Our installation customers run flat fibre drop cable into homes and must end it with a plug at the wall box, at whatever length the cable turns out to be.
We want an SC/APC fibre connector that one fitter can put on the cable on site.

1. Volume: 2,000,000 a year.
2. It plugs into any SC/APC adapter to IEC 61754-4:
   - plug section 7.19 to 7.39 by 8.79 to 8.99 mm;
   - key 1.6 to 1.8 mm wide and 0.8 to 1.0 mm high;
   - ferrule 2.499 mm in diameter, with an 8 degree end face, in a bore of 4.8 to 4.9 mm;
   - ferrule tip 7.15 to 7.85 mm ahead of the reference plane when unplugged, and able to retreat 0.5 to 1.0 mm;
   - ferrule force 7.8 to 11.8 N with the tip pushed back to 7.0 mm.
3. The cable is 2.0 x 3.0 mm, with one single-mode fibre: 0.125 mm glass under a 0.25 mm coating. Most reels are G.657.A2, some are G.657.A1.
4. Fitting takes three minutes at most, with a stripper and a cleaver from the tool pouch and no mains power. If the loss test fails, the fitter can try again with the same connector.
5. It withstands a 45 N pull on the cable, and 30 N on the grip when plugging and unplugging.
6. Insertion loss is 0.3 dB at most and return loss 55 dB at least.
7. It works from -40 to +85 C, indoors or in a closed box. The end face stays clean until it is plugged in.
8. It is no longer than 60 mm without any end protection, and no wider than 10.5 mm behind the adapter, where plugs sit side by side.
9. We are a telecom hardware maker with moulding, turning, stamping and assembly, and we buy from die casters, spring makers, rubber moulders, extruders, platers and optical component suppliers.

---

**An angled end face, made on a doorstep**

The standard fixes the front of this plug, so my freedom starts behind the ferrule. The first question is how the customer's fibre reaches an 8 degree polished face. I could run it right through the ferrule, but then the fitter has to polish that angle on site, and three minutes with a stripper and a cleaver don't allow it. So I buy a zirconia ferrule with a short fibre stub, polish it in the factory, and join the field fibre to the stub inside the plug.

The stub ends 3 mm behind the ferrule, in a right-angled groove that continues under the field fibre. A drop of index-matching gel fills the joint. Crimping the joint shut would be simple, but a failed loss test would then cost a connector. I press the fibre down with a spring instead, which can be opened again.

Glass and coating differ in diameter, so one lid would bear on whichever stood proud. I use two lids: 11.65 mm over the glass, 3.65 mm over the coating. A U-shaped clamp of 0.15 mm stainless 301 goes round both, slit so that each lid has its own spring. I estimate 17 N on the glass lid and 5 N on the other. About 14 N of the 17 falls on the field glass. Lid and groove walls together see 2.4 times the load, so at a friction of 0.2 the glass holds 14 x 2.4 x 0.2 = 7 N and the coating another 2 N.

To open the splice, the lids rock on an edge of the base 0.6 mm beside the fibre. A 7 degree tilt lifts them 0.6 x tan 7 = 0.07 mm at the axis. At the groove's open edge, 0.73 mm from the heel, the gap is 0.09 mm, so 0.125 mm glass can't escape sideways. The clamp presses only 0.6 mm from the heel, which keeps its twist on the lids small.

A separate opening tool would be one more thing to lose. I ship the plug with a wedge clip in place, whose two 0.8 mm blades hold the lids open. The blade for the glass is 0.6 mm shallower, so as the clip lifts the joint is fixed before the coating. Pressing the clip back on allows another try. Its legs also fill 2.05 mm of the 2.3 mm gap behind the housing, so the grip can't slide back until the clip is off.

**The ferrule moves, the cable must not**

Mating pushes the ferrule back 0.3 mm. If I anchored the cable to the moving core, a 45 N pull would beat the ferrule spring and open the optical contact. So the cable is anchored to the frame, and the fibre between them has to bow.

The fitter cleaves 0.2 mm more fibre than reaches the stub, which makes 0.5 mm of excess when mated. Over a free length of 21 mm the bow is 2 x sqrt(21 x 0.5) / pi = 2.1 mm high. Its least radius is about 21^2 / (2 pi^2 x 2.1), or 10.6 mm; the true curve is slightly tighter, near 10 mm. That free length sets much of the plug's 54.3 mm. A funnel in the rear body gives the bow its room and leads the fibre into the core's slotted tail.

The coil spring is 0.5 mm spring-hard stainless 304, 3.8 mm outside, with four active coils. Its rate is 70,000 x 0.5^4 / (8 x 3.3^3 x 4) = 3.8 N/mm. Free at 6.6 mm and fitted at 4.6 mm, it gives 7.6 N at rest and 8.8 N mated. The core's tail meets the rear body after 0.7 mm, with the spring at 3.9 mm, still clear of its 3.0 mm solid length.

The slanted face must also stay in line with the key. I leave 0.03 mm a side at the core's flats and at the frame's lugs in the housing. That allows about 1.0 and 0.45 degrees of turn, which puts the 8 degree face at most 8 x sin 1.45 = 0.2 degrees askew.

**Forty-five newtons through a plug 9.4 mm wide**

A toothed gripper closes on the jacket and slides into the rear body. Its jaws, flap and hook make it 5.8 x 4.9 mm. A screwed nut round it would have to clear 7.6 mm across the corners, and with 0.8 mm walls on body and nut that is 10.8 mm before any thread: too wide. A hinged cover shuts behind the gripper instead and keeps the plug to 9.4 mm. Two cams on its end wall overlap the gripper by 0.1 mm and take up the play.

The pull runs from gripper to cover, pivot pins, rear body, collar and frame, then into the adapter's claws. Each cover ear has about 1.9 mm2 beside its pivot hole, so 22.5 N gives 12 MPa. The pull also tries to swing the cover open: at worst 45 x 2.1 / 11.25 = 8.4 N at the latches, which I estimate to hold 23 N. The two lugs in the frame's collar bear on small faces. With the ferrule spring added, 54 N over 2 x 2.8 x 0.33 mm is 29 MPa.

To unplug, the housing slides back 2.3 mm and its 20 degree ramps lift the claws. The claws need 0.55 mm to clear the ridges; the ramps rise 0.84 mm over the stroke, which leaves some for lost motion.

**Pieces for two million plugs**

At this volume the plastic pieces are moulded, the clamp comes off a progressive die and the coil spring off an automatic coiler. Frame, housing, cover and clip are acetal, because each has to snap or spring and acetal takes up little water. The rear body is 30% glass-filled PBT of a flame-retardant grade, for stiff pins and thin walls. Base and lids are PPSU, which keeps its stiffness at 85 C while under constant load. The gripper is PP, for its film hinge, and the dust cap is soft LDPE.

Moulding asks for 0.5 degrees of draft in the long bores, and for windows and slots that side slides can reach. The groove must line up with the ferrule's seat, so its ridge is ground on the cavity in line with the seat pin's register.

The ferrule is pressed into the base and polished in a jig that holds the base's flats. Gel, lids and clamp follow. The core enters the frame from behind, where a tang lets it go home one way only. Then come the coil spring, the rear body, the cover over its pins, the housing from the front, the wedge clip and the dust cap. The gripper is packed loose.

**Against the brief**

1. Volume: the processes suit it; not costed.
2. Adapter fit: met as drawn, but the bore and the force have yet to be shown with tolerances. Section 7.3 x 8.9 mm (7.19 to 7.39 by 8.79 to 8.99), key 1.7 x 0.9 (1.6 to 1.8 by 0.8 to 1.0), ferrule 2.499, face 8 degrees, tip 7.3 mm ahead (7.15 to 7.85), retreat 0.7 mm (0.5 to 1.0), force 8.8 N (7.8 to 11.8). The bore's draft takes it from 4.805 to 4.895 mm, which leaves moulding 0.005 mm at either limit, so it needs less draft. The spring's tolerance must fit in the 1.0 N above the lower limit.
3. Cable: the channel takes it. The mated bow suits A2 fibre (7.5 mm) and sits at the limit for A1 (10 mm), so A1 is to be tested. With the core fully back, the radius falls to about 7 mm for a moment. That is below both limits and stays open; a longer free length would ease it, and the 60 mm allowed leaves 5.7 mm.
4. Three minutes: to be tested. Another try is possible by design. With the lids open I estimate only 0.025 mm over the glass at the joint, and half that after creep and at the worst sizes, so samples need a loss test after warm storage.
5. Cable pull: to be tested, also warm. The teeth are drawn 0.25 mm into the jacket, but the PP jaws give and perhaps 0.14 mm remains. I estimate 60 N before creep. For the 30 N on the grip, bearing at the housing's lugs is about 19 MPa; to be tested.
6. Loss: 0.3 dB to be tested; 55 dB missed with a square cleave, and to be tested with an angled one. A square end of glass, index 1.468, in gel of 1.46 reflects (0.008 / 2.928)^2, a return loss of only 51 dB, so the field fibre is to be cleaved at 8 degrees, like the stub. That takes an angle cleaver, a new tool in every pouch, which the fitters must get before release. The buyer has yet to be asked whether they can. If the two slants meet opposed, 0.125 x tan 8 = 0.018 mm of gel lies between the cores, for which I estimate 0.05 dB.
7. Temperature: to be tested. The cap keeps dirt off the end face, but nothing is sealed against water.
8. Size: met, at 54.3 mm long (60 allowed) and, once the clip is off, 9.4 mm wide (10.5 allowed).
9. Making: moulding, stamping and assembly are in house, and spring makers and optical suppliers cover the rest, except for polishing the ferrule in its base. Who does that must be settled before release.

Two more points are open until the moulding shop confirms them. The keys, ferrule seat, blades and slit need moulding to 0.02 mm. The gates on the base's rear flange and under the clip must be cut flush within 0.05 mm.

**Plastic that burns**

Acetal is not flame-retardant, nor are plain PP and PBT, and this plug stays in people's homes. The rear body is therefore drawn in a flame-retardant grade of PBT. Its two springy arms bend 0.3 mm to let the gripper pass, a strain of 1.5 x 0.8 x 0.3 / 5.1^2 = 1.4%. Such a grade breaks at about 2%, so the sharp corners of the arms' slots must be rounded and the arms are to be tested.

Frame, housing, cover and gripper still miss this need. Before release they must change to flame-retardant plastics, with the snaps and the film hinge worked out again and tested. The model doesn't have these plastics yet.

design.py (build123d, millimetres) builds the pieces and their assembly, and ends with product, the parts list, where each made piece names the folder of its shop programs. Its other words: bodies: what moves as one, the first standing still; joins: how the copies of a body hold; joints: a tree, each at 0 in the pose drawn; after: joints that move first; holds_by: the pair that keeps a setting, or hand, or load; loose: taken away before the rest moves; lifted: off the floor for this move; flexible: thin and springy; stops: copies that meet at the end of a range; followers: pushed along until they touch; springs: their two ends; order: each copy with the way it comes from, and how far; show: about six seconds of the product at work; comes_out: pulls right out; beside: lies by the product; bends: pressed aside as the other moves; in_place: wound, tied or threaded where it sits; limbs: a latch, tab or flap that bends as part of its piece; yearly: how many are made in a year; spec: the ratings, loads, sizes and flows of such a product.

FILE: design.py
"""SC/APC field-assembly fibre connector, standing on its rear end, and its loose cable gripper."""
from math import radians, sqrt, tan

from build123d import *


DRAFT, PLAY, WALL, EDGE = 0.5, 0.1, 0.8, 0.15  # play is a side
MARK, BARB = 0.1, 0.3  # depth of fields and marks; what a snap catches by
KEY_PLAY = 0.03  # a side, at the flats and lugs that hold the slanted face in line with the key
SLOPE = tan(radians(DRAFT))

# SC plug face, IEC 61754-4
PLUG_X, PLUG_Y = 7.3, 8.9
FERRULE_D, FERRULE_L, POLISH, SLEEVE_BORE = 2.499, 10.5, 8, 4.85
TIP_AHEAD, FRONT_AHEAD = 7.3, 5.5  # of the reference plane, which is the ridges' rear face; mated, the tip stands at 7.0
RIDGE_Y, RIDGE_L, CLAW_W, RAMP_W, RAMP_ANGLE, BEVEL_ANGLE = 6.7, 1.0, 4.1, 5.6, 20, 25
KEY_W, KEY_H, KEY_L, KEY_Z = 1.7, 0.9, 4.5, 16.5
GLASS_D, COATING_D, CABLE_W, CABLE_H = 0.125, 0.25, 2.0, 3.0  # single-mode flat drop cable

# Heights above the floor
PIVOT_Z, FRAME_Z, HOUSING_Z, REFERENCE_Z = 15.9, 20.2, 28.6, 47.0
SPLICE_Z, SEAT_DEPTH = 35.4, 2.7
FRONT_Z, FERRULE_Z = REFERENCE_Z + FRONT_AHEAD, REFERENCE_Z + TIP_AHEAD - FERRULE_L
SHOULDER_Z = FERRULE_Z + SEAT_DEPTH

# Housing, from its rear face
HOUSING_L, GRIP_L, BLEND_L, GRIP_R, FRONT_R = FRONT_Z - HOUSING_Z, 12.0, 1.0, 1.4, 0.7
NOTCH_Z, NOTCH_W, WINDOW_Z, RAMP_Z, RAMP_H = 13.6, 2.6, 16.0, 20.9, 1.0
BRIDGE_Z, BRIDGE_Y, BRIDGE_LEAD, BEVEL_L = 21.8, 7.6, 0.6, 1.4
GROOVES, GROOVE_PITCH, GROOVE_Z, GROOVE_R, GROOVE_DEPTH = 7, 1.05, 7.35, 0.35, 0.25
SCOOP_R, SCOOP_Z = 1.5, 11.4
DOT_D, DOT_PITCH, DOT_Z, LABEL, LABEL_Z = 1.4, 4.9, 21.3, (4.8, 2.5), 16.4
SLOT_W, SLOT_L, SLOT_Z = 1.2, 6.6, 4.1  # for the wedges

# Plug frame, from the collar's rear face
COLLAR_L, COLLAR_R, COLLAR_WALL, COLLAR_FALL = 6.1, 0.6, 0.9, 0.06
CATCH_W, CATCH_L, CATCH_Z = 3.0, 1.2, 3.2
NECK_X, NECK_Y, NECK_R, NOSE_Y, NOSE_R, WAIST_Y = 5.4, 6.8, 0.7, 6.0, 1.6, 5.6
LUG_H, LUG_L, PAD_L, PAD_RAMP = 0.45, 0.6, 2.0, 1.2
SHOULDER_HOLE, NOSE_SLOT, REBATE_X, REBATE_ANGLE = 2.9, 2.8, -2.45, 50
STROKE = HOUSING_Z - FRAME_Z - COLLAR_L

# Splice and its springs, from the splice's middle
SPLICE_L, SPLICE_HALF, SPLICE_R, SPLICE_X = 15.6, 1.45, 0.8, 1.85
BORE_X, BORE_Y, FLANGE_R, REAR_FLANGE_L, TANG_W, TANG_Y = 3.8, 4.1, 0.2, 1.2, 1.2, 2.55
TAIL_D, TAIL_L, FIBRE_HOLE, FLOAT = 2.6, 3.9, 0.4, 0.7
MOUTH, TAIL_SLOT = (-0.75, 1.1, 1.4), (-0.4, 1.0, 0.7)  # from x, to x, and width: the fibre's bow runs on into the tail
SEAT_D, SEAT_CONE = FERRULE_D - 0.035, 1.4  # a press fit, which centres the stub on the groove
FACE_Y, COATING_Y, LEAD_IN = 0.04, 0.09, 0.6  # the lids' faces: glass and coating stand 0.02 and 0.035 proud of them
STUB_L, CLEAVE = 3.0, 10.0  # bare glass behind the ferrule, and on the cable's fibre
GEL_L, WELL_W, WELL_Y, WELL_Z = 1.0, 0.5, -0.3, (0.6, 1.0)  # from the joint
JOINT_Z = FERRULE_Z - STUB_L - SPLICE_Z
SPLIT_Z = JOINT_Z - CLEAVE + LEAD_IN  # where the coating's groove and lid end, and those for the glass begin
HEEL_X, LIP_H, TILT = -0.6, 0.35, 7  # open, the lids stand 0.07 higher at the fibre, too little to let it out of its groove
HEEL = Axis((HEEL_X, FACE_Y, 0), (0, 0, 1))  # the base's edge, on which the lids rock: near the groove, so that the clamp twists them little
SLIT_W, SLIT_X, SLIT_LEAD = 0.8, 0.45, 0.1  # as wedged open
CLAMP_T, CLAMP_R, CLAMP_BACK, CLAMP_LEG, CLAMP_BEND, CLAMP_SLIT = 0.15, 0.6, 1.8, 0.85, 100, 0.6  # 17 N on the glass, 5 N on the coating
CLAMP_X, CLAMP_L, SLIT_END = -SPLICE_HALF - PLAY - CLAMP_T, SPLICE_L - 4 * PLAY, (CLAMP_BACK - CLAMP_SLIT) / 2
WIRE_D, SPRING_D, COILS, SPRING_FREE, SPRING_L = 0.5, 3.8, 4, 6.6, TAIL_L + FLOAT  # 8.8 N when mated
TAIL_END = -SPLICE_L / 2 - REAR_FLANGE_L - TAIL_L
SPRING_Z = SPLICE_Z + TAIL_END - FLOAT

# Cable gripper, from the middle of its rear bottom edge: x along the cable, z toward the open side
GRIPPER_L, GRIPPER_W, GRIPPER_H, RIM_Z = 11.8, 5.8, 4.9, 4.1
RECESS_X, RECESS_L, RECESS_W = 0.6, 4.4, 4.3
ROOT_X, PRONG_GAP, TAPER_X, TAPER_R, TIP_Y, TIP_W = 6.0, 2.0, 9.8, 3.0, 1.4, 0.5
POCKET_X, POCKET_W, POCKET_Z, POCKET_DEPTH, NIB_X, NIB_L = 7.0, 2.2, 2.6, 0.9, 8.3, 2.0
FILM_T, FILM_W, FOLD_Y, FLAP_Y, FLAP_HOLE = 0.3, 2.6, 2.95, 3.5, 1.5
HOOK_L, HOOK_W, HOOK_T, EYE_W, EYE_L, EYE_Z = 4.8, 3.8, 0.7, 1.9, 1.4, 6.2
PACKER, PACKER_AT, PACKER_DROOP, DIMPLE_D, DIMPLE_PITCH = (3.8, 1.3, 1.5), (-2.6, -5.3), 9, 0.7, 1.3
TEETH, TOOTH_PITCH, TOOTH_L, TOOTH_LEAD, BITE, FIBRE_SLOT = 5, 0.8, 0.35, 0.5, 0.25, 1.0
BED_Z, TIE_Y, TIE_H = RIM_Z - CABLE_H, 1.8, 0.6
FLAP_X, HOOK_Y = RECESS_X + RECESS_L / 2, 2 * FOLD_Y + (RECESS_W + PLAY) / 2
GRIPPER_AT = Location((-6.5, -20.2, GRIPPER_W / 2), (0, 0, 16)) * Rot(X=-90)
FOLD = Axis((FLAP_X, -FOLD_Y, RIM_Z), (-1, 0, 0)).located(GRIPPER_AT)

# Cover and rear body, from the pivot's height
PIVOT_X, PIN_D, PIN_Y, OPEN = 1.1, 2.4, 9.0, 112
COVER_Y, COVER_R, COVER_END, COVER_TOP, FIELD, FIELD_Z = 9.4, 0.65, 1.2, -3.8, 5.3, -9.5
LATCH_X, LATCH_Z, LATCH_W, LATCH_L = -2.3, -11.25, 1.1, 3.3
LATCH_H, LATCH_LAND, LATCH_HOLD, LATCH_LEAD, OVERTRAVEL = 0.5, 0.1, 60, 40, 0.15
CAM_X, CAM_W, ARM_ROOT, ARM_SLOT, CATCH_LAND = -1.0, 1.2, -1.3, 0.5, 0.3
ROOF_Z, SLANT_Z = -1.0, -2.3
GUIDE_TOP, GUIDE_RISE, CORING = -0.5, 0.5, (2.2, 5.0, 3.3)
FUNNEL = ((ROOF_Z, 3.2, 4.0), (1.5, 3.1, 3.0), (SPRING_Z - PIVOT_Z, 1.5, 0.8))  # place, height and width
EAR_R, WEB_X = PLUG_X / 2 - PIVOT_X, PLUG_X / 2 - WALL - MARK
COLLAR_Z, BODY_Y = FRAME_Z - PIVOT_Z, GRIPPER_W + 2 * (PLAY + WALL)
BLOCK_L = COLLAR_Z - OVERTRAVEL  # room for the lugs to snap home; the spring then holds the body back on them
BODY_END, NOSE_END = COVER_END + 3 * PLAY - PIVOT_Z, COLLAR_Z + COLLAR_L - COLLAR_WALL - 2 * PLAY
FLOOR_X = -BED_Z - CABLE_H / 2  # puts the cable on the plug's axis
ARM_X, ARM_W, ARM_END = FLOOR_X + POCKET_Z, POCKET_W - 3 * PLAY, BODY_END + POCKET_X + 2 * PLAY

# Wedge clip, from the housing's rear face
CLIP_X, CLIP_Y, CLIP_REAR, SHOULDER_L, CHEEK_X, CHEEK_L = 5.6, 10.7, -2.1, 2.7, 2.0, 2.3
LEG_ROOT, LEG_TIP, LEG_TAPER, LEG_BLEND = 0.8, -3.3, 0.5, 1.5
PADDLE_W, PADDLE_ROOT, PADDLE_L, PADDLE_R, PADDLE_BLEND = 7.0, 4.4, 13.1, 0.9, 2.0
DISH_W, DISH_L, DISH_Z, DISH_DEPTH, PIP_R, PIP_PITCH, PIPS = 5.0, 9.0, 7.1, 0.5, 0.3, 1.05, (3, 6)
TAB_W, TAB_L, TAB_H, TAB_FLANK, LIP_T = 7.8, 3.5, 0.4, 0.3, 0.3
BLADES = ((1.0, 1.4, 0.8), (5.4, 1.8, 1.4))  # from, length, and the x of its full thickness; the front one is shallow and leaves first
BLADE_TIP, BLADE_TAPER, HOOK_SEAT = 0.25, 0.3, 3.2
UNDER_X = (PLUG_X + PLAY) / 2

# Dust cap, from its mouth
CAP_Z, CAP_L, CAP_D, HEAD_D, HEAD_L, HEAD_R = SHOULDER_Z + WALL, 9.7, 4.2, 5.1, 2.3, 0.8
CAP_BORE, CAP_ROOF, RIB_R, RIB_GRIP, RIB_Z = 2.6, 1.0, 0.3, 0.1, 4.0

UP = (Align.CENTER, Align.CENTER, Align.MIN)
CUT, KEEP = Mode.SUBTRACT, Mode.INTERSECT


def span(middle, length):
    return middle - length / 2, middle + length / 2


def block(x, y, z, mode=Mode.ADD):
    """A box between (from, to) on each axis; one number is a centred width."""
    spans = [v if isinstance(v, tuple) else span(0, v) for v in (x, y, z)]
    with Locations(tuple(sum(s) / 2 for s in spans)):
        return Box(*(abs(b - a) for a, b in spans), mode=mode)


def drafted(x, y, r, z_small, z_large):
    """A rounded bar that is x by y at z_small and widens by the draft toward z_large."""
    with BuildPart() as bar:
        with BuildSketch(Plane.XY.offset(z_small)):
            RectangleRounded(x, y, r)
        extrude(amount=z_large - z_small)
        draft(bar.faces().filter_by(Axis.Z, reverse=True), Plane((0, 0, z_small), z_dir=(0, 0, z_small - z_large)), DRAFT)
    return bar.part


def housing_bores():
    rear = drafted(NECK_X + 2 * PLAY, NECK_Y + 2 * PLAY, NECK_R + PLAY, WINDOW_Z, 0)
    front = drafted(NECK_X + 2 * PLAY, NOSE_Y + PLAY, NOSE_R + PLAY, WINDOW_Z, HOUSING_L)
    return rear, front


def make_housing():
    side = PLUG_Y / 2
    with BuildPart() as housing:
        bevel = BEVEL_L * tan(radians(BEVEL_ANGLE))
        for z, r, less in ((0, GRIP_R, 0), (GRIP_L, GRIP_R, 0), (GRIP_L + BLEND_L, FRONT_R, 0), (HOUSING_L - BEVEL_L, FRONT_R, 0), (HOUSING_L, FRONT_R, bevel)):
            with BuildSketch(Plane.XY.offset(z)):
                RectangleRounded(PLUG_X, PLUG_Y - 2 * less, r)
        loft(ruled=True)
        ends = housing.edges().group_by(Axis.Z)
        chamfer(ends[0] + ends[-1], EDGE)
        with BuildSketch(Plane.YZ):  # the grip's grooves
            with Locations((side + GROOVE_R - GROOVE_DEPTH, GROOVE_Z)), GridLocations(0, GROOVE_PITCH, 1, GROOVES):
                Circle(GROOVE_R)
            with Locations((side + SCOOP_R - MARK, SCOOP_Z)):
                Circle(SCOOP_R)
            mirror(about=Plane.YZ)
        extrude(amount=PLUG_X, both=True, mode=CUT)
        with BuildSketch(Plane.YZ):  # ramps that lift the adapter's claws
            foot = RAMP_Z - RAMP_H / tan(radians(RAMP_ANGLE))
            Polygon((side - RAMP_H, WINDOW_Z), (side, WINDOW_Z), (side, RAMP_Z), (side - RAMP_H, foot), align=None)
            mirror(about=Plane.YZ)
        extrude(amount=RAMP_W / 2, both=True, mode=CUT)
        block(CLAW_W, PLUG_Y, (WINDOW_Z, BRIDGE_Z), CUT)
        block(NOTCH_W, PLUG_Y, (NOTCH_Z, WINDOW_Z), CUT)
        with BuildSketch(Plane.YZ):  # bridges, chamfered so that the lifted claws slide off over them
            y = BRIDGE_Y / 2
            Polygon((y - BRIDGE_LEAD / 2, BRIDGE_Z), (side, BRIDGE_Z), (side, HOUSING_L), (y, HOUSING_L), (y, BRIDGE_Z + BRIDGE_LEAD), align=None)
            mirror(about=Plane.YZ)
        extrude(amount=CLAW_W / 2, both=True, mode=CUT)
        with BuildSketch(Plane.YZ.offset(PLUG_X / 2)):  # round marks and label field
            with Locations((0, DOT_Z)), GridLocations(DOT_PITCH, 0, 2, 1):
                Circle(DOT_D / 2)
            with Locations((0, LABEL_Z)):
                RectangleRounded(*LABEL, 0.4)
        extrude(amount=-MARK, mode=CUT)
        with BuildSketch(Plane.YZ.offset(-PLUG_X / 2)), Locations((0, KEY_Z)):  # key
            RectangleRounded(KEY_W, KEY_L, 0.6)
        extrude(amount=-KEY_H)
        block((0, PLUG_X), SLOT_W, span(SLOT_Z, SLOT_L), CUT)  # wedge slot
        add(housing_bores(), mode=CUT)
    return housing.part


def frame_bores():
    shoulder, roof, depth = SHOULDER_Z - FRAME_Z, COLLAR_L - COLLAR_WALL, FRONT_Z - CAP_Z
    with BuildPart() as rear:
        add(drafted(PLUG_X - 2 * COLLAR_WALL, PLUG_Y - 2 * COLLAR_WALL, 0.4, roof, 0))
        add(drafted(BORE_X, BORE_Y, FLANGE_R, shoulder, roof))
        block(TANG_W + 4 * PLAY, (-TANG_Y - PLAY, 0), (roof, SPLICE_Z - SPLICE_L / 2 + 2 * PLAY - FRAME_Z))  # for the core's tang
    with BuildPart() as front:
        with Locations((0, 0, shoulder)):
            Cylinder(SHOULDER_HOLE / 2, WALL, align=UP)
        with Locations((0, 0, shoulder + WALL)):
            Cone(*span(SLEEVE_BORE / 2, depth * SLOPE), depth, align=UP)
    return rear.part, front.part


def make_frame():
    step, ridge, slot, front = (z - FRAME_Z for z in (HOUSING_Z + NOTCH_Z, REFERENCE_Z, HOUSING_Z + SLOT_Z, FRONT_Z))
    neck, pad = NECK_Y / 2, step + PAD_L
    with BuildPart() as frame:
        with BuildSketch() as collar:  # flat beside the slots, and drafted from there
            x, y = PLUG_X / 2, PLUG_Y / 2
            Polygon((0, 0), (x, 0), (x, y - COLLAR_FALL), (CATCH_W / 2, y), (0, y), align=None)
            fillet(collar.vertices().group_by(Axis.X)[-1].sort_by(Axis.Y)[-1], COLLAR_R)
            mirror(about=Plane.XZ)
            mirror(about=Plane.YZ)
        extrude(amount=COLLAR_L)
        chamfer(frame.edges().group_by(Axis.Z)[-1], EDGE)
        add(drafted(NECK_X, NECK_Y, NECK_R, step, COLLAR_L))
        with BuildSketch(Plane.XY.offset(step)):
            RectangleRounded(NECK_X, NOSE_Y, NOSE_R)
        extrude(amount=front - step)
        with BuildSketch(Plane.YZ):  # pads and ridges
            top = ridge + RIDGE_L
            Polygon((0, step), (neck, step), (neck, pad), (RIDGE_Y / 2, ridge), (RIDGE_Y / 2, top - EDGE), (NOSE_Y / 2, top), (0, top), align=None)
            mirror(about=Plane.YZ)
        extrude(amount=CLAW_W / 2 - PLAY, both=True)
        with BuildSketch(Plane.YZ):  # the adapter's claws drop in behind the ridges
            Polygon((neck, pad), (neck, ridge), (WAIST_Y / 2, ridge), (WAIST_Y / 2, pad + PAD_RAMP), align=None)
            mirror(about=Plane.YZ)
        extrude(amount=NECK_X, both=True, mode=CUT)
        with BuildSketch(Plane.YZ):  # lugs that keep the housing on, and key it
            Polygon((neck, step), (neck + LUG_H, step), (neck + LUG_H, step + LUG_L), (neck, pad), align=None)
            mirror(about=Plane.YZ)
        extrude(amount=NOTCH_W / 2 - KEY_PLAY, both=True)
        chamfer(frame.edges().filter_by(Axis.Y).filter_by(lambda e: abs(e.center().Z - step) < 1e-6 and abs(e.center().Y) > neck), PLAY)
        with BuildSketch(Plane.XY.offset(COLLAR_L)):  # seats for the clip's hooks
            flank = REBATE_X + WALL / tan(radians(REBATE_ANGLE))
            Polygon((-NECK_X, HOOK_SEAT), (REBATE_X, HOOK_SEAT), (flank, HOOK_SEAT + WALL), (-NECK_X, HOOK_SEAT + WALL), align=None)
            mirror(about=Plane.XZ)
        extrude(amount=STROKE + 2 * PLAY, mode=CUT)
        block(CATCH_W, PLUG_Y, span(CATCH_Z, CATCH_L), CUT)
        block(PLUG_X, NOSE_SLOT, (CAP_Z - FRAME_Z, front), CUT)  # open where the bore leaves too thin a wall
        block((0, PLUG_X), SLOT_W, span(slot, SLOT_L), CUT)  # wedge slot
        add(frame_bores(), mode=CUT)
    return frame.part


def body_bores():  # the funnel in which the fibre bows, and the spring's seat
    seat, r = SPRING_Z - PIVOT_Z, SPRING_D / 2 + PLAY
    with BuildPart() as funnel:
        for z, height, width in FUNNEL:
            with BuildSketch(Plane.XY.offset(z)), Locations((GUIDE_TOP + height / 2, 0)):
                RectangleRounded(height, width, 0.35)
        loft(ruled=True)
    with BuildPart() as pocket:
        with BuildSketch(Plane.XZ):
            Polygon((0, seat), (r, seat), (r, NOSE_END - 4 * PLAY), (r + 2 * PLAY, NOSE_END), (0, NOSE_END), align=None)
        revolve(axis=Axis.Z)
    return funnel.part, pocket.part


def catch_windows():  # in the floor, under the catches
    wall = GRIPPER_W / 2 + PLAY
    with BuildPart() as windows:
        for way in (1, -1):
            block((-PLUG_X / 2, ARM_X - ARM_W / 2), (way * (wall - 1), way * (wall + PLAY)), (ARM_END, BODY_END + NIB_X + BARB))
    return windows.part


def body_channel():  # the gripper's room
    with BuildPart() as channel:
        for x, more in ((FLOOR_X, 0), (FLOOR_X + PLUG_X, PLUG_X * SLOPE)):
            with BuildSketch(Plane.YZ.offset(x)), Locations((0, ROOF_Z + more)):
                Rectangle(GRIPPER_W + 2 * (PLAY + more), PIVOT_Z, align=(Align.CENTER, Align.MAX))
        loft(ruled=True)
    return channel.part

def make_rear_body():
    top, rim, side = PLUG_X / 2, WEB_X - PLAY, BODY_Y / 2
    nose_x, nose_y = PLUG_X - 2 * (COLLAR_WALL + PLAY), PLUG_Y - 2 * (COLLAR_WALL + PLAY)
    with BuildPart() as body:
        with BuildSketch():
            RectangleRounded(PLUG_X, PLUG_Y, COLLAR_R)
        extrude(amount=BLOCK_L)
        with BuildSketch(Plane.XZ), Locations(Location((PIVOT_X, 0), OPEN - 90)):  # room for the ears to swing
            Circle(EAR_R + 2 * PLAY)
            with Locations((0, EAR_R + 2 * PLAY)):
                Rectangle(PLUG_X, PLUG_X, align=(Align.MIN, Align.MAX))
        extrude(amount=PLUG_Y, both=True, mode=CUT)
        with BuildSketch(Plane.XZ):
            Polygon((-top, BODY_END), (rim, BODY_END), (rim, SLANT_Z), (top, 0), (top, BLOCK_L), (-top, BLOCK_L), align=None)
        extrude(amount=side, both=True)
        with BuildSketch(Plane.XZ), Locations((PIVOT_X, 0)):  # pivot pins
            Circle(PIN_D / 2)
        extrude(amount=PIN_Y / 2, both=True)
        chamfer(body.edges().filter_by(GeomType.CIRCLE).filter_by(lambda e: abs(abs(e.center().Y) - PIN_Y / 2) < 1e-6), EDGE)
        with BuildSketch():  # ramps that spread the ears as the cover goes on
            Polygon((PIVOT_X + EDGE, PIN_Y / 2), (PIVOT_X + PIN_D / 2, side + PLAY), (PIVOT_X + PIN_D / 2, PIN_Y / 2), align=None)
            mirror(about=Plane.XZ)
        extrude(amount=PIN_D / 2, both=True, mode=CUT)
        add([body_channel(), catch_windows()], mode=CUT)
        with BuildSketch(Plane.XZ, mode=Mode.PRIVATE) as arms, Locations((ARM_X, ARM_ROOT)):  # a springy arm in each wall
            Rectangle(ARM_W + 2 * ARM_SLOT, ARM_ROOT - ARM_END + ARM_SLOT, align=(Align.CENTER, Align.MAX))
            Rectangle(ARM_W, ARM_ROOT - ARM_END, align=(Align.CENTER, Align.MAX), mode=CUT)
        for way in (1, -1):
            extrude(arms.sketch.moved(Pos(Y=way * GRIPPER_W / 2)), amount=2 * WALL, dir=(0, way, 0), mode=CUT)
        with BuildSketch(Plane.YZ.offset(ARM_X)):  # their catches drop in behind the gripper's nibs and hold it on its stop
            tip, crest = GRIPPER_W / 2 - PLAY - BARB, BODY_END + NIB_X - BARB
            rise = crest - CATCH_LAND - ARM_END
            Polygon((side, ARM_END), (side, crest + side - tip), (tip, crest), (tip, crest - CATCH_LAND), (tip + rise, ARM_END), align=None)
            mirror(about=Plane.YZ)
        extrude(amount=ARM_W / 2, both=True)
        block((FLOOR_X + RIM_Z - 2 * FILM_T, top), (0, side), (BODY_END, BODY_END + FLAP_X + FILM_W / 2 + BARB), CUT)  # passes the folded hinge
        with BuildSketch(Plane.XZ):  # fibre guide between the prongs, whose end stops the gripper
            stop = BODY_END + ROOT_X
            Polygon((FLOOR_X, stop), (GUIDE_TOP - GUIDE_RISE, stop), (GUIDE_TOP, ROOF_Z), (GUIDE_TOP, 0), (FLOOR_X, 0), align=None)
        extrude(amount=PRONG_GAP / 2 - 2 * PLAY, both=True)
        with BuildSketch(Plane.XY.offset(BLOCK_L)):  # nose
            RectangleRounded(nose_x, nose_y, 0.5)
        extrude(amount=NOSE_END - BLOCK_L)
        with BuildSketch(Plane.YZ):  # lugs for the collar's slots
            y, (z0, z1) = nose_y / 2, span(COLLAR_Z + CATCH_Z, CATCH_L)
            Polygon((y, z0), (y + LUG_H, z0), (y + LUG_H, z0 + 2 * PLAY), (y, z1), align=None)
            mirror(about=Plane.YZ)
        extrude(amount=CATCH_W / 2 - PLAY, both=True)
        with BuildSketch(Plane.XY.offset(LATCH_Z)):  # lugs for the cover's slots: a steep face holds, a gentle one leads on
            foot = LATCH_X - (LATCH_W + PLAY) / 2
            crest = foot + LATCH_H / tan(radians(LATCH_HOLD))
            lead = crest + LATCH_LAND + LATCH_H / tan(radians(LATCH_LEAD))
            Polygon((foot, side), (lead, side), (crest + LATCH_LAND, side + LATCH_H), (crest, side + LATCH_H), align=None)
            mirror(about=Plane.XZ)
        extrude(amount=LATCH_L / 2 - 2 * PLAY, both=True)
        block((-top, CORING[0] - top), CORING[1], (0, CORING[2]), CUT)  # cored out under the funnel
        add(body_bores(), mode=CUT)
    return body.part


def cover_room():
    with BuildPart() as room:
        for x, more in ((WEB_X, 0), (WEB_X - PLUG_X, PLUG_X * SLOPE)):
            with BuildSketch(Plane.YZ.offset(x)), Locations((0, COVER_END - PIVOT_Z - more)):
                Rectangle(BODY_Y + 2 * (PLAY + more), 2 * PIVOT_Z, align=(Align.CENTER, Align.MIN))
        loft(ruled=True)
        block((WEB_X, PLUG_X), BODY_Y + 2 * PLAY, (COVER_TOP, PIVOT_Z))
        for way in (1, -1):  # two cams on the end wall push the gripper home and take up the pivot's play
            with BuildSketch(Plane.XZ.offset(way * (GRIPPER_W / 2 - 2 * PLAY - CAM_W / 2))):
                foot, crest = COVER_END - PIVOT_Z - PLAY, BODY_END + PLAY
                Polygon((-PLUG_X / 2, foot), (WEB_X, foot), (WEB_X, crest), (CAM_X, crest), align=None)
        extrude(amount=CAM_W / 2, both=True, mode=CUT)
    return room.part


def cable_notch():  # in the end wall that stands behind the gripper
    x, y = CABLE_H / 2 + 2 * PLAY, CABLE_W / 2 + PLAY
    with BuildPart() as notch:
        with BuildSketch(Plane.XY.offset(-PIVOT_Z)):
            Polygon((x, y), (-PLUG_X, y + 2 * PLAY), (-PLUG_X, -y - 2 * PLAY), (x, -y), align=None)
        extrude(amount=2 * COVER_END)
    return notch.part


def make_cover():
    top = PLUG_X / 2
    with BuildPart() as cover:
        with BuildSketch(Plane.XZ):
            Polygon((-top, -PIVOT_Z), (top, PLUG_X * SLOPE - PIVOT_Z), (top, EAR_R), (-top, EAR_R), align=None)
        extrude(amount=COVER_Y / 2, both=True)
        web, end = cover.faces().sort_by(Axis.X)[-1], cover.faces().sort_by(Axis.Z)[0]
        fillet((web.edges() + end.edges().filter_by(Plane.XZ)).filter_by(lambda e: e.center().Z < 0), COVER_R)
        with BuildSketch(Plane.XZ):  # side view: ears, pivot holes and latch slots
            Polygon((-top, -PIVOT_Z), (top, -PIVOT_Z), (top, 0), (PIVOT_X - EAR_R, 0), (PIVOT_X - EAR_R, -2 * PLAY),
                    (2 * EDGE - top, -2 * PLAY), (-top, -2 * (PLAY + EDGE)), align=None)
            with Locations((PIVOT_X, 0)):
                Circle(EAR_R)
                Circle(PIN_D / 2 + PLAY, mode=CUT)
            with Locations((LATCH_X, LATCH_Z)):
                Rectangle(LATCH_W, LATCH_L, mode=CUT)
        extrude(amount=COVER_Y, both=True, mode=KEEP)
        add([cover_room(), cable_notch()], mode=CUT)
        with BuildSketch(Plane.YZ.offset(top)), Locations((0, FIELD_Z)):
            RectangleRounded(FIELD, FIELD, 0.3)
        extrude(amount=-MARK, mode=CUT)
    return cover.part


def make_clip():
    cheek, side, leg = CLIP_Y / 2, PLUG_Y / 2, NECK_Y / 2 + 2 * PLAY
    paddle, lip = PADDLE_W / 2, CLIP_REAR - TAB_L / 2 - PLAY
    dish_r = (DISH_W ** 2 / 4 + DISH_DEPTH ** 2) / (2 * DISH_DEPTH)
    dish_x, stretch = CLIP_X - DISH_DEPTH + dish_r, DISH_L / DISH_W
    with BuildPart() as clip:
        with BuildSketch(Plane.YZ.offset(UNDER_X)) as plate:
            with BuildLine():
                Polyline((cheek, CLIP_REAR), (cheek, SHOULDER_L), (paddle, PADDLE_ROOT), (paddle, PADDLE_L - paddle))
                mirror(about=Plane.YZ)
                CenterArc((0, PADDLE_L - paddle), paddle, 0, 180)
                ThreePointArc((cheek, CLIP_REAR), (0, lip), (-cheek, CLIP_REAR))
            make_face()
            fillet(plate.vertices().filter_by(lambda v: abs(v.Y - PADDLE_ROOT) < 1e-6), PADDLE_BLEND)
        extrude(amount=CLIP_X - UNDER_X)
        fillet(clip.faces().sort_by(Axis.X)[-1].edges().filter_by(lambda e: e.center().Z > CLIP_REAR), PADDLE_R)
        for way in (1, -1):  # cheeks beside the housing
            block((CHEEK_X, UNDER_X), (way * (side + PLAY), way * cheek), (CLIP_REAR, CHEEK_L))
        with BuildSketch(Plane.XY.offset(CLIP_REAR)) as legs:  # legs that snap round the frame's neck
            hook = REBATE_X + (leg - HOOK_SEAT) / tan(radians(REBATE_ANGLE))
            Polygon((UNDER_X, leg), (UNDER_X, cheek), (CHEEK_X, cheek), (LEG_ROOT, side), (LEG_TIP + 0.7, side), (LEG_TIP, leg + PLAY),
                    (REBATE_X - EDGE, HOOK_SEAT), (REBATE_X, HOOK_SEAT), (hook, leg), align=None)
            fillet(legs.vertices().filter_by(lambda v: abs(v.X - LEG_ROOT) < 1e-6), LEG_BLEND)
            mirror(about=Plane.XZ)
        extrude(amount=-CLIP_REAR - PLAY / 2)
        with BuildSketch(Plane.XZ):  # the legs taper, and a fingernail fits under the lip
            Polygon((LEG_TIP, CLIP_REAR), (LEG_ROOT, CLIP_REAR), (LEG_TIP, CLIP_REAR + LEG_TAPER), align=None)
            Polygon((UNDER_X, CLIP_REAR), (UNDER_X, lip), (CLIP_X - LIP_T, lip), align=None)
        extrude(amount=CLIP_Y, both=True, mode=CUT)
        for x, less in ((CLIP_X, 0), (CLIP_X + TAB_H, TAB_FLANK)):  # lifting tab
            with BuildSketch(Plane.YZ.offset(x)), Locations((0, CLIP_REAR)):
                Ellipse(TAB_W / 2 - less, TAB_L / 2 - less)
        loft()
        for z, length, x in BLADES:  # a wedge for each lid
            with BuildSketch(Plane.XY.offset(z)):
                tip = x - BLADE_TAPER
                Polygon((tip, 0), (UNDER_X, 0), (UNDER_X, SLIT_W / 2), (x, SLIT_W / 2), (tip, BLADE_TIP / 2), align=None)
                mirror(about=Plane.XZ)
            extrude(amount=length)
        with BuildSketch(Plane.YZ.offset(dish_x)), Locations((0, DISH_Z)):  # thumb dish and its pips
            Ellipse(dish_r, dish_r * stretch)
            split(bisect_by=Plane.YZ)
        revolve(axis=Axis((dish_x, 0, 0), (0, 0, 1)), mode=CUT)
        grid = [place.position for place in GridLocations(PIP_PITCH, PIP_PITCH, *PIPS)]
        with Locations([(dish_x - sqrt(dish_r ** 2 - p.X ** 2 - (p.Y / stretch) ** 2) - PIP_R / 2, p.X, DISH_Z + p.Y) for p in grid]):
            Sphere(PIP_R)
    return clip.part


def splice_section(y0, y1):
    """What lies between y0 and y1 of the shut splice: rounded for the clamp's bends, and slit for the wedges."""
    low, mouth = -SLIT_W / 2, SPLICE_X - SLIT_LEAD
    inner, outer = (SLIT_W / 2 - (x - HEEL_X) * tan(radians(TILT)) for x in (SLIT_X, mouth))  # the slit is parallel when open
    with BuildSketch() as section:
        Polygon((-SPLICE_HALF, -SPLICE_HALF), (SPLICE_X, -SPLICE_HALF), (SPLICE_X, SPLICE_HALF), (-SPLICE_HALF, SPLICE_HALF), align=None)
        fillet(section.vertices().group_by(Axis.X)[0], SPLICE_R)
        Polygon((SLIT_X, low), (mouth, low), (SPLICE_X, low - SLIT_LEAD), (SPLICE_X, outer + SLIT_LEAD), (mouth, outer), (SLIT_X, inner), align=None, mode=CUT)
        with Locations((0, (y0 + y1) / 2)):
            Rectangle(4 * SPLICE_X, y1 - y0, mode=KEEP)
    return section.sketch


def base_bores():  # the tail's funnel, and the ferrule's seat with a cone that leads the stub in
    end, floor, mouth = SPLICE_L / 2, FERRULE_Z - SPLICE_Z, SHOULDER_Z - SPLICE_Z
    r, hole = SEAT_D / 2, FIBRE_HOLE / 2
    with BuildPart() as tail:
        for z, (x0, x1, width) in ((TAIL_END, MOUTH), (TAIL_END + LEAD_IN, TAIL_SLOT), (-end, (-hole, hole, FIBRE_HOLE))):
            with BuildSketch(Plane.XY.offset(z)), Locations(((x0 + x1) / 2, 0)):
                RectangleRounded(x1 - x0, width, 0.45 * width)
        loft(ruled=True)
    with BuildPart() as seat:
        with BuildSketch(Plane.XZ):
            Polygon((0, end), (hole, end), (hole, end + PLAY), (SEAT_CONE / 2, floor), (r, floor), (r, mouth - 2 * PLAY), (r + PLAY, mouth), (0, mouth), align=None)
        revolve(axis=Axis.Z)
    return tail.part, seat.part


def vee(fibre, top):
    """The section of a right-angled groove that holds this fibre on the axis."""
    apex = fibre / sqrt(2)
    return Polygon((0, -apex), (apex + top, top), (-apex - top, top), align=None)


def make_base():
    end = SPLICE_L / 2
    with BuildPart() as base:
        extrude(splice_section(-SPLICE_HALF, FACE_Y), amount=end, both=True)
        block((-SPLICE_HALF, HEEL_X), (-LIP_H - PLAY, FACE_Y), SPLICE_L, CUT)  # rebate for the lids' lips
        for z, fibre in ((-end, FIBRE_HOLE), (LEAD_IN - end, COATING_D), (SPLIT_Z, COATING_D), (SPLIT_Z + LEAD_IN, GLASS_D), (end - LEAD_IN, GLASS_D), (end, FIBRE_HOLE)):
            with BuildSketch(Plane.XY.offset(z)):  # the groove holds coating, then glass, and flares at both ends
                vee(fibre, PLAY)
        loft(ruled=True, mode=CUT)
        with Locations((0, 0, JOINT_Z)):
            block(WELL_W, (WELL_Y, FACE_Y), WELL_Z, CUT)  # a well under the stub keeps a store of gel
        with BuildSketch(Plane.XY.offset(end)):  # the front flange's flats key the core in the frame
            RectangleRounded(BORE_X - 2 * KEY_PLAY, BORE_Y - 2 * PLAY, FLANGE_R)
        extrude(amount=SHOULDER_Z - SPLICE_Z - end)
        with BuildSketch(Plane.XY.offset(-end)):  # a tang on the rear flange lets the core go home one way only
            wider = 2 * ((SHOULDER_Z - SPLICE_Z + end) * SLOPE - PLAY)
            RectangleRounded(BORE_X + wider, BORE_Y + wider, 2 * FLANGE_R)
            Rectangle(TANG_W, TANG_Y, align=(Align.CENTER, Align.MAX))
        extrude(amount=-REAR_FLANGE_L)
        with Locations((0, 0, TAIL_END)):
            Cylinder(TAIL_D / 2, TAIL_L, align=UP)
        add(base_bores(), mode=CUT)
    return base.part


def lid(z0, z1, face):
    """A lid from z0 to z1 that bears on the fibre at the height of face; its lip hooks behind the base's heel."""
    with BuildPart() as part:
        with BuildSketch(Plane.XY.offset(z0)):
            add(splice_section(FACE_Y, SPLICE_HALF))
        extrude(amount=z1 - z0)
        block((-SPLICE_HALF, HEEL_X - PLAY / 2), (FACE_Y - LIP_H, FACE_Y), (z0, z1))
        with BuildSketch(Plane.YZ):  # flared at both ends
            Polygon((0, z0), (FIBRE_HOLE / 2, z0), (face, z0 + LEAD_IN), (face, z1 - LEAD_IN), (FIBRE_HOLE / 2, z1), (0, z1), align=None)
        extrude(amount=FIBRE_HOLE / 2, both=True, mode=CUT)
    return part.part


def make_lid():
    return lid(SPLIT_Z + PLAY / 2, SPLICE_L / 2 - PLAY, FACE_Y)


def make_coating_lid():
    return lid(PLAY - SPLICE_L / 2, SPLIT_Z - PLAY / 2, COATING_Y)


def make_clamp():  # its legs lean in, and their tips press lids and base together over the groove
    x = CLAMP_X + CLAMP_T / 2
    with BuildPart() as clamp:
        with BuildSketch():
            with BuildLine():
                back = Line((x, 0), (x, CLAMP_BACK / 2))
                bend = JernArc(back @ 1, back % 1, CLAMP_R + CLAMP_T / 2, -CLAMP_BEND)
                PolarLine(bend @ 1, CLAMP_LEG, direction=bend % 1)
                mirror(about=Plane.XZ)
            trace(line_width=CLAMP_T)
        extrude(amount=CLAMP_L / 2, both=True)
        with BuildSketch(Plane.YZ):  # slit, so that each lid has its own spring
            SlotCenterPoint((CLAMP_BACK, SPLIT_Z), (SLIT_END, SPLIT_Z), CLAMP_SLIT)
            mirror(about=Plane.YZ)
        extrude(amount=BORE_X, both=True, mode=CUT)
    return clamp.part


def make_ferrule():  # with its fibre stub; the slant is polished after pressing in, square to the base's flats
    r, stub, blank = FERRULE_D / 2, GLASS_D / 2, FERRULE_L + 0.2
    with BuildPart() as ferrule:
        with BuildSketch(Plane.XZ):
            Polygon((0, -STUB_L - PLAY), (stub, -STUB_L - PLAY), (stub, 0), (r - EDGE, 0), (r, EDGE), (r, blank - 0.9), (r - 0.5, blank), (0, blank), align=None)
        revolve(axis=Axis.Z)
        split(bisect_by=Plane.XY.offset(FERRULE_L).rotated((POLISH, 0, 0)), keep=Keep.BOTTOM)
        split(bisect_by=Plane.XY.offset(-STUB_L).rotated((POLISH, 0, 0)))  # the stub is cleaved at the same slant
    return ferrule.part


def make_gel():  # fills its well, and the groove round the stub's end
    with BuildPart() as gel:
        with BuildSketch(Plane.XY.offset(-GEL_L)):
            vee(GLASS_D, FACE_Y)
        extrude(amount=GEL_L + WELL_Z[0])
        block(WELL_W, (WELL_Y, FACE_Y), WELL_Z)
        Cylinder(0.4 * GLASS_D, STUB_L, align=UP, mode=CUT)
    return gel.part


def make_spring():
    with BuildPart() as spring:
        Cylinder(SPRING_D / 2, SPRING_L, align=UP)
        Cylinder(SPRING_D / 2 - WIRE_D, SPRING_L, align=UP, mode=CUT)
    return spring.part


def make_cap():
    neck, r, head, bore = CAP_L - HEAD_L, CAP_D / 2, HEAD_D / 2, CAP_BORE / 2
    with BuildPart() as cap:
        with BuildSketch(Plane.XZ) as profile:
            Polygon((bore + EDGE, 0), (r - neck * SLOPE, 0), (r, neck), (head, neck), (head - HEAD_L * SLOPE, CAP_L), (0, CAP_L),
                    (0, CAP_L - CAP_ROOF), (bore, CAP_L - CAP_ROOF), (bore, 2 * EDGE), align=None)
            fillet(profile.vertices().group_by(Axis.Y)[-1].sort_by(Axis.X)[-1], HEAD_R)
        revolve(axis=Axis.Z)
        with Locations((0, 0, RIB_Z)), PolarLocations(FERRULE_D / 2 - RIB_GRIP + RIB_R, 3):  # crush ribs grip the ferrule
            Sphere(RIB_R)
            Cylinder(RIB_R, CAP_L - CAP_ROOF - RIB_Z, align=UP)
    return cap.part


def gripper_channel():  # saw teeth that bite the jacket, and a slot that passes only the fibre
    wall, tip, end = CABLE_W / 2 + PLAY, CABLE_W / 2 - BITE, RECESS_X + RECESS_L
    tooth = ((-TOOTH_L, wall), (-PLAY / 2, tip), (0, tip), (0, wall))
    teeth = [(x + (k + 1) * TOOTH_PITCH, y) for k in range(TEETH) for x, y in tooth]
    with BuildPart() as channel:
        with BuildSketch(Plane.XY.offset(BED_Z)):
            Polygon((0, 0), (end, 0), (end, wall), *teeth[::-1], (0, wall), align=None)
            mirror(about=Plane.XZ)
        extrude(amount=GRIPPER_H)
        with BuildSketch(Plane.YZ):  # the teeth slope away at the top, and so lead the cable in
            Polygon((0, RIM_Z - TOOTH_LEAD), (tip, RIM_Z - TOOTH_LEAD), (wall, RIM_Z), (wall, BED_Z + GRIPPER_H), (0, BED_Z + GRIPPER_H), align=None)
            mirror(about=Plane.YZ)
        extrude(amount=end)
        block((end, ROOT_X), FIBRE_SLOT, (-FLOOR_X - COATING_D, GRIPPER_H))
    return channel.part


def tie_seats():  # in the jaw, on both sides of the film hinge
    with BuildPart() as seats:
        for way in (1, -1):
            block((FLAP_X + way * FILM_W / 2, FLAP_X + way * RECESS_L / 2), (-RECESS_W / 2 - PLAY, -TIE_Y), (RIM_Z - TIE_H - PLAY, RIM_Z))
    return seats.part

def make_gripper():
    half, gap, recess, end = GRIPPER_W / 2, PRONG_GAP / 2, RECESS_W / 2, RECESS_X + RECESS_L
    back, floor = RIM_Z - WALL, GRIPPER_W / 2 - POCKET_DEPTH
    with BuildPart() as gripper:
        with BuildSketch() as outline:
            Polygon((0, 0), (ROOT_X, 0), (ROOT_X, gap), (TAPER_X, gap), (GRIPPER_L, TIP_Y), (GRIPPER_L, TIP_Y + TIP_W), (TAPER_X, half),
                    (end, half), (end, recess), (RECESS_X, recess), (RECESS_X, half), (0, half), align=None)
            mirror(about=Plane.XZ)
            fillet(outline.vertices().filter_by(lambda v: abs(v.X - TAPER_X) < 1e-6), TAPER_R)
        extrude(amount=GRIPPER_H)
        draft(gripper.faces().filter_by(Axis.Z, reverse=True), Plane.XY.offset(GRIPPER_H), -DRAFT)
        block((RECESS_X, end), GRIPPER_W, (RIM_Z, GRIPPER_H), CUT)
        add([gripper_channel(), tie_seats()], mode=CUT)
        for way in (1, -1):  # a pocket with a ramped nib in each prong
            block((POCKET_X, GRIPPER_L), (way * floor, way * half), span(POCKET_Z, POCKET_W), CUT)
        with BuildSketch(Plane.XY.offset(POCKET_Z)):
            Polygon((NIB_X, floor), (NIB_X + NIB_L, floor), (NIB_X + 2 * EDGE, half - PLAY), (NIB_X, half - PLAY), align=None)
            mirror(about=Plane.XZ)
        extrude(amount=WALL / 2, both=True)
        block(span(FLAP_X, FILM_W), (-FLAP_Y, PLAY - recess), (RIM_Z - FILM_T, RIM_Z))  # film hinge
        with BuildSketch(Plane.XY.offset(back)), Locations((FLAP_X, -(FLAP_Y + HOOK_Y) / 2)):  # flap
            Rectangle(RECESS_L - 2 * PLAY, HOOK_Y - FLAP_Y)
            Circle(FLAP_HOLE / 2, mode=CUT)
        extrude(amount=WALL)
        for way in (1, -1):  # two ties close over the near jaw, and the hook over the far one, so the jaws can't splay
            with BuildSketch(Plane.YZ.offset(FLAP_X + way * (FILM_W + RECESS_L) / 4)), Locations((0, RIM_Z)):
                y = TIE_Y + PLAY / 2 - 2 * FOLD_Y
                Polygon((y, 0), (-FLAP_Y, 0), (-FLAP_Y, TIE_H), (y + 2 * PLAY, TIE_H), (y, TIE_H / 2), align=None)
        extrude(amount=(RECESS_L - FILM_W) / 4 - PLAY, both=True)
        with BuildSketch(Plane.XZ.offset(HOOK_Y)):  # the flap's hook
            with Locations((FLAP_X, back + HOOK_L / 2)):
                RectangleRounded(HOOK_W, HOOK_L, 0.2)
            with Locations((FLAP_X, EYE_Z)):
                Rectangle(EYE_W, EYE_L, mode=CUT)
        extrude(amount=HOOK_T)
        fillet(gripper.faces().sort_by(Axis.Y)[0].edges(), EDGE)
        with BuildSketch(Plane.YZ.offset(FLAP_X)):  # barb for the hook's eye
            z0, z1 = span(2 * RIM_Z - EYE_Z, EYE_L - 3 * PLAY)
            Polygon((recess - PLAY, z0), (recess + BARB + PLAY, z0), (recess + BARB + PLAY, z0 + 2 * EDGE), (recess - PLAY, z1 + PLAY), align=None)
        extrude(amount=EYE_W / 2 - PLAY, both=True)
        with Locations(Location((*PACKER_AT, back), (0, 0, -PACKER_DROOP))):  # tethered tab
            Box(*PACKER, align=UP)
            block((0, RECESS_X - PACKER_AT[0] + FILM_T), WALL, (WALL - FILM_T, WALL))
            with GridLocations(DIMPLE_PITCH, 0, 3, 1):
                Cylinder(DIMPLE_D / 2, 2 * MARK, align=UP, mode=CUT)
    return gripper.part


if __name__ == "__main__":
    wedged = Location((0, 0, SPLICE_Z)) * HEEL.location * Rot(Z=TILT) * HEEL.location.inverse()
    assembly = Compound(children=[
        Location((0, 0, FRAME_Z)) * make_frame(),  # Plug frame-1
        Location((0, 0, PIVOT_Z)) * make_rear_body(),  # Rear body-1
        Location((0, 0, PIVOT_Z)) * make_cover(),  # Cover-1
        Location((0, 0, HOUSING_Z)) * make_housing(),  # Housing-1
        Location((0, 0, HOUSING_Z)) * make_clip(),  # Wedge clip-1
        Location((0, 0, SPLICE_Z)) * make_base(),  # Splice base-1
        wedged * make_lid(),  # Splice lid-1
        wedged * make_coating_lid(),  # Coating lid-1
        Location((0, -HEEL_X * tan(radians(TILT)) / 2, SPLICE_Z)) * make_clamp(),  # Clamp spring-1
        Location((0, 0, FERRULE_Z)) * make_ferrule(),  # Ferrule-1
        Location((0, 0, SPLICE_Z + JOINT_Z)) * make_gel(),  # Gel-1
        Location((0, 0, SPRING_Z)) * make_spring(),  # Coil spring-1
        Location((0, 0, CAP_Z)) * make_cap(),  # Dust cap-1
        GRIPPER_AT * make_gripper(),  # Cable gripper-1
    ])

SHELL = "acetal (POM)"
SPLICE = "PPSU"
GREEN, WHITE, AMBER = "#3c9238 plastic", "#d9dbcf plastic", "#c88a1e plastic"
OFF, LEGS = 12, (("far leg", 1), ("near leg", -1))  # how far clip and cap are taken away; the clip's legs
LIDS = (("lid", "Splice lid-1"), ("coating lid", "Coating lid-1"))

product = {
    "name": "SC/APC field-assembly fibre connector",
    "yearly": 2000000,
    "pieces": {
        "Plug frame": {"folder": "plug_frame", "material": SHELL, "finish": WHITE},
        "Rear body": {"folder": "rear_body", "material": "PBT-GF30 FR", "finish": "#14181e plastic"},
        "Cover": {"folder": "cover", "material": SHELL, "finish": GREEN, "flexible": True},  # only its 0.8 side walls spring
        "Housing": {"folder": "housing", "material": SHELL, "finish": GREEN},
        "Wedge clip": {"folder": "wedge_clip", "material": "acetal (POM)", "finish": WHITE},
        "Splice base": {"folder": "splice_base", "material": SPLICE, "finish": AMBER},
        "Splice lid": {"folder": "splice_lid", "material": SPLICE, "finish": AMBER},
        "Coating lid": {"folder": "coating_lid", "material": SPLICE, "finish": AMBER},
        "Clamp spring": {"folder": "clamp_spring", "material": "stainless spring steel 301", "finish": "stainless steel", "flexible": True},
        "Coil spring": {"folder": "coil_spring", "material": "stainless steel 304", "finish": "stainless steel"},
        "Dust cap": {"folder": "dust_cap", "material": "LDPE", "finish": "#10c828 plastic"},
        "Cable gripper": {"folder": "cable_gripper", "material": "PP", "finish": WHITE},
        "Ferrule": {"bought": "SC/APC zirconia ferrule 2.5 x 10.5 with fibre stub", "material": "ceramic", "finish": "white ceramic", "grams": 0.3},
        "Gel": {"bought": "index-matching silicone gel, n 1.46, one drop", "material": "silicone", "finish": "clear", "grams": 0.0001},
    },
    "bodies": {
        "frame": ["Plug frame-1", "Rear body-1"],
        "cover": ["Cover-1"],
        "housing": ["Housing-1"],
        "clip": ["Wedge clip-1"],
        "core": ["Splice base-1", "Ferrule-1", "Gel-1", "Clamp spring-1"],  # the clamp has no join: it grips base and lids by its preload
        **{name: [copy] for name, copy in LIDS},
        "cap": ["Dust cap-1"],
    },
    "joins": [
        ["Rear body-1", "Plug frame-1", "snap"],
        ["Ferrule-1", "Splice base-1", "press"],
        ["Cover-1", "Rear body-1", "snap"],  # these three snap on and still move
        ["Housing-1", "Plug frame-1", "snap"],
        ["Wedge clip-1", "Plug frame-1", "snap"],
    ],
    "joints": [
        {"name": "cover", "type": "hinge", "on": "frame", "moves": "cover", "at": [PIVOT_X, 0, PIVOT_Z], "axis": [0, -1, 0],
         "range": [0, OPEN], "holds_by": ["Cover-1", "Rear body-1"], "lifted": True},  # latched when shut; opened in the hand
        {"name": "clip", "type": "slide", "on": "frame", "moves": "clip", "at": [UNDER_X, 0, HOUSING_Z + SLOT_Z], "axis": [1, 0, 0],
         "range": [0, OFF], "comes_out": True, "holds_by": ["Wedge clip-1", "Plug frame-1"]},
        {"name": "ferrule", "type": "slide", "on": "frame", "moves": "core", "at": [0, 0, SPLICE_Z], "axis": [0, 0, -1],
         "range": [0, FLOAT], "after": {"clip": OFF, "cap": OFF}},
        {"name": "cap", "type": "slide", "on": "core", "moves": "cap", "at": [0, 0, FRONT_Z], "axis": [0, 0, 1],
         "range": [0, OFF], "loose": True, "holds_by": ["Dust cap-1", "Ferrule-1"]},
        {"name": "housing", "type": "slide", "on": "frame", "moves": "housing", "at": [0, 0, HOUSING_Z + GRIP_L], "axis": [0, 0, -1],
         "range": [0, STROKE], "after": {"clip": OFF}, "holds_by": "hand"},
        *[{"name": name, "type": "hinge", "on": "core", "moves": name, "at": [HEEL_X, FACE_Y, SPLICE_Z + SPLIT_Z], "axis": [0, 0, -1],
           "range": [0, TILT]} for name, copy in LIDS],
    ],
    "limbs": [
        {"name": "flap", "of": "Cable gripper-1", "box": [[-GRIPPER_L, -2 * HOOK_Y, 0], [GRIPPER_L, -FOLD_Y - PLAY, 2 * GRIPPER_H]],
         "at": FOLD.position, "axis": FOLD.direction, "range": [0, 180]},  # a film hinge, meant to take a set
        *[{"name": name, "of": "Wedge clip-1", "box": [[-PLUG_X, min(way, way * CLIP_Y), CLIP_REAR - 1], [LEG_ROOT, max(way, way * CLIP_Y), 1]],
           "at": [LEG_ROOT, way * (PLUG_Y - WALL) / 2, HOUSING_Z - 1], "axis": [0, 0, -way], "range": [0, 6]} for name, way in LEGS],
    ],
    "followers": [
        *[{"joint": name, "between": [copy, "Wedge clip-1"], "toward": 1} for name, copy in LIDS],
        *[{"joint": name, "between": [name, "Plug frame-1"], "toward": -1} for name, way in LEGS],
    ],
    "bends": [["Clamp spring-1", "Splice lid-1"], ["Clamp spring-1", "Coating lid-1"], ["Cover-1", "Rear body-1"]],
    "stops": [
        {"joint": "housing", "at": 0, "between": ["Housing-1", "Plug frame-1"]},
        {"joint": "housing", "at": STROKE, "between": ["Housing-1", "Plug frame-1"]},
        {"joint": "ferrule", "at": 0, "between": ["Splice base-1", "Plug frame-1"]},
        {"joint": "ferrule", "at": FLOAT, "between": ["Splice base-1", "Rear body-1"]},
        {"joint": "cover", "at": OPEN, "between": ["Cover-1", "Rear body-1"]},
        *[{"joint": name, "at": TILT, "between": [copy, "Splice base-1"]} for name, copy in LIDS],
    ],
    "springs": [{"copy": "Coil spring-1", "from": ["frame", [0, 0, SPRING_Z]], "to": ["core", [0, 0, SPRING_Z + SPRING_L]]}],
    "beside": ["Cable gripper-1", "flap"],  # in use it is shut on the cable and lies in the rear body, behind the cover
    "spec": {"size": [None, None, CAP_Z + CAP_L], "grams": 3.5, "loads": [
        {"on": "Cover-1", "newtons": 45, "way": [0, 0, -1], "at": [0, CABLE_W, COVER_END]},  # cable pull
        {"joint": "housing", "newtons": 30},  # plugging and unplugging
    ]},
    "order": [
        {"put": ["Plug frame-1"]},
        {"group": "core", "steps": [
            {"put": ["Splice base-1"]},
            {"put": ["Ferrule-1"], "from": [0, 0, 1], "travel": 8},
            {"put": ["Gel-1"], "in_place": "poured"},
            {"put": ["Splice lid-1"], "from": [0, 1, 0], "travel": 5},
            {"put": ["Coating lid-1"], "from": [0, 1, 0], "travel": 5},
            {"put": ["Clamp spring-1"], "from": [-1, 0, 0], "travel": 5},
        ]},
        {"put": ["@core"], "from": [0, 0, -1], "travel": 36},
        {"put": ["Coil spring-1"], "from": [0, 0, -1], "travel": 13},
        {"put": ["Rear body-1"], "from": [0, 0, -1], "travel": 8},
        {"put": ["Cover-1"], "from": [1, 0, 0], "travel": 10},
        {"put": ["Housing-1"], "from": [0, 0, 1], "travel": 28},
        {"put": ["Wedge clip-1"], "from": [1, 0, 0], "travel": 10},
        {"put": ["Dust cap-1"], "from": [0, 0, 1], "travel": 10},
        {"put": ["Cable gripper-1"], "from": [0, 0, 1], "travel": 15},  # packed loose
    ],
    "show": [
        {"move": {"flap": 180}, "seconds": 1},
        {"move": {"cover": OPEN}, "seconds": 1},
        {"move": {"cover": 0}, "seconds": 0.8},
        {"move": {"clip": OFF}, "seconds": 1},
        {"move": {"cap": OFF}, "seconds": 0.8},
        {"move": {"ferrule": FLOAT}, "seconds": 0.5},
        {"move": {"housing": STROKE, "ferrule": 0}, "seconds": 0.6},
        {"move": {"housing": 0}, "seconds": 0.5},
    ],
}
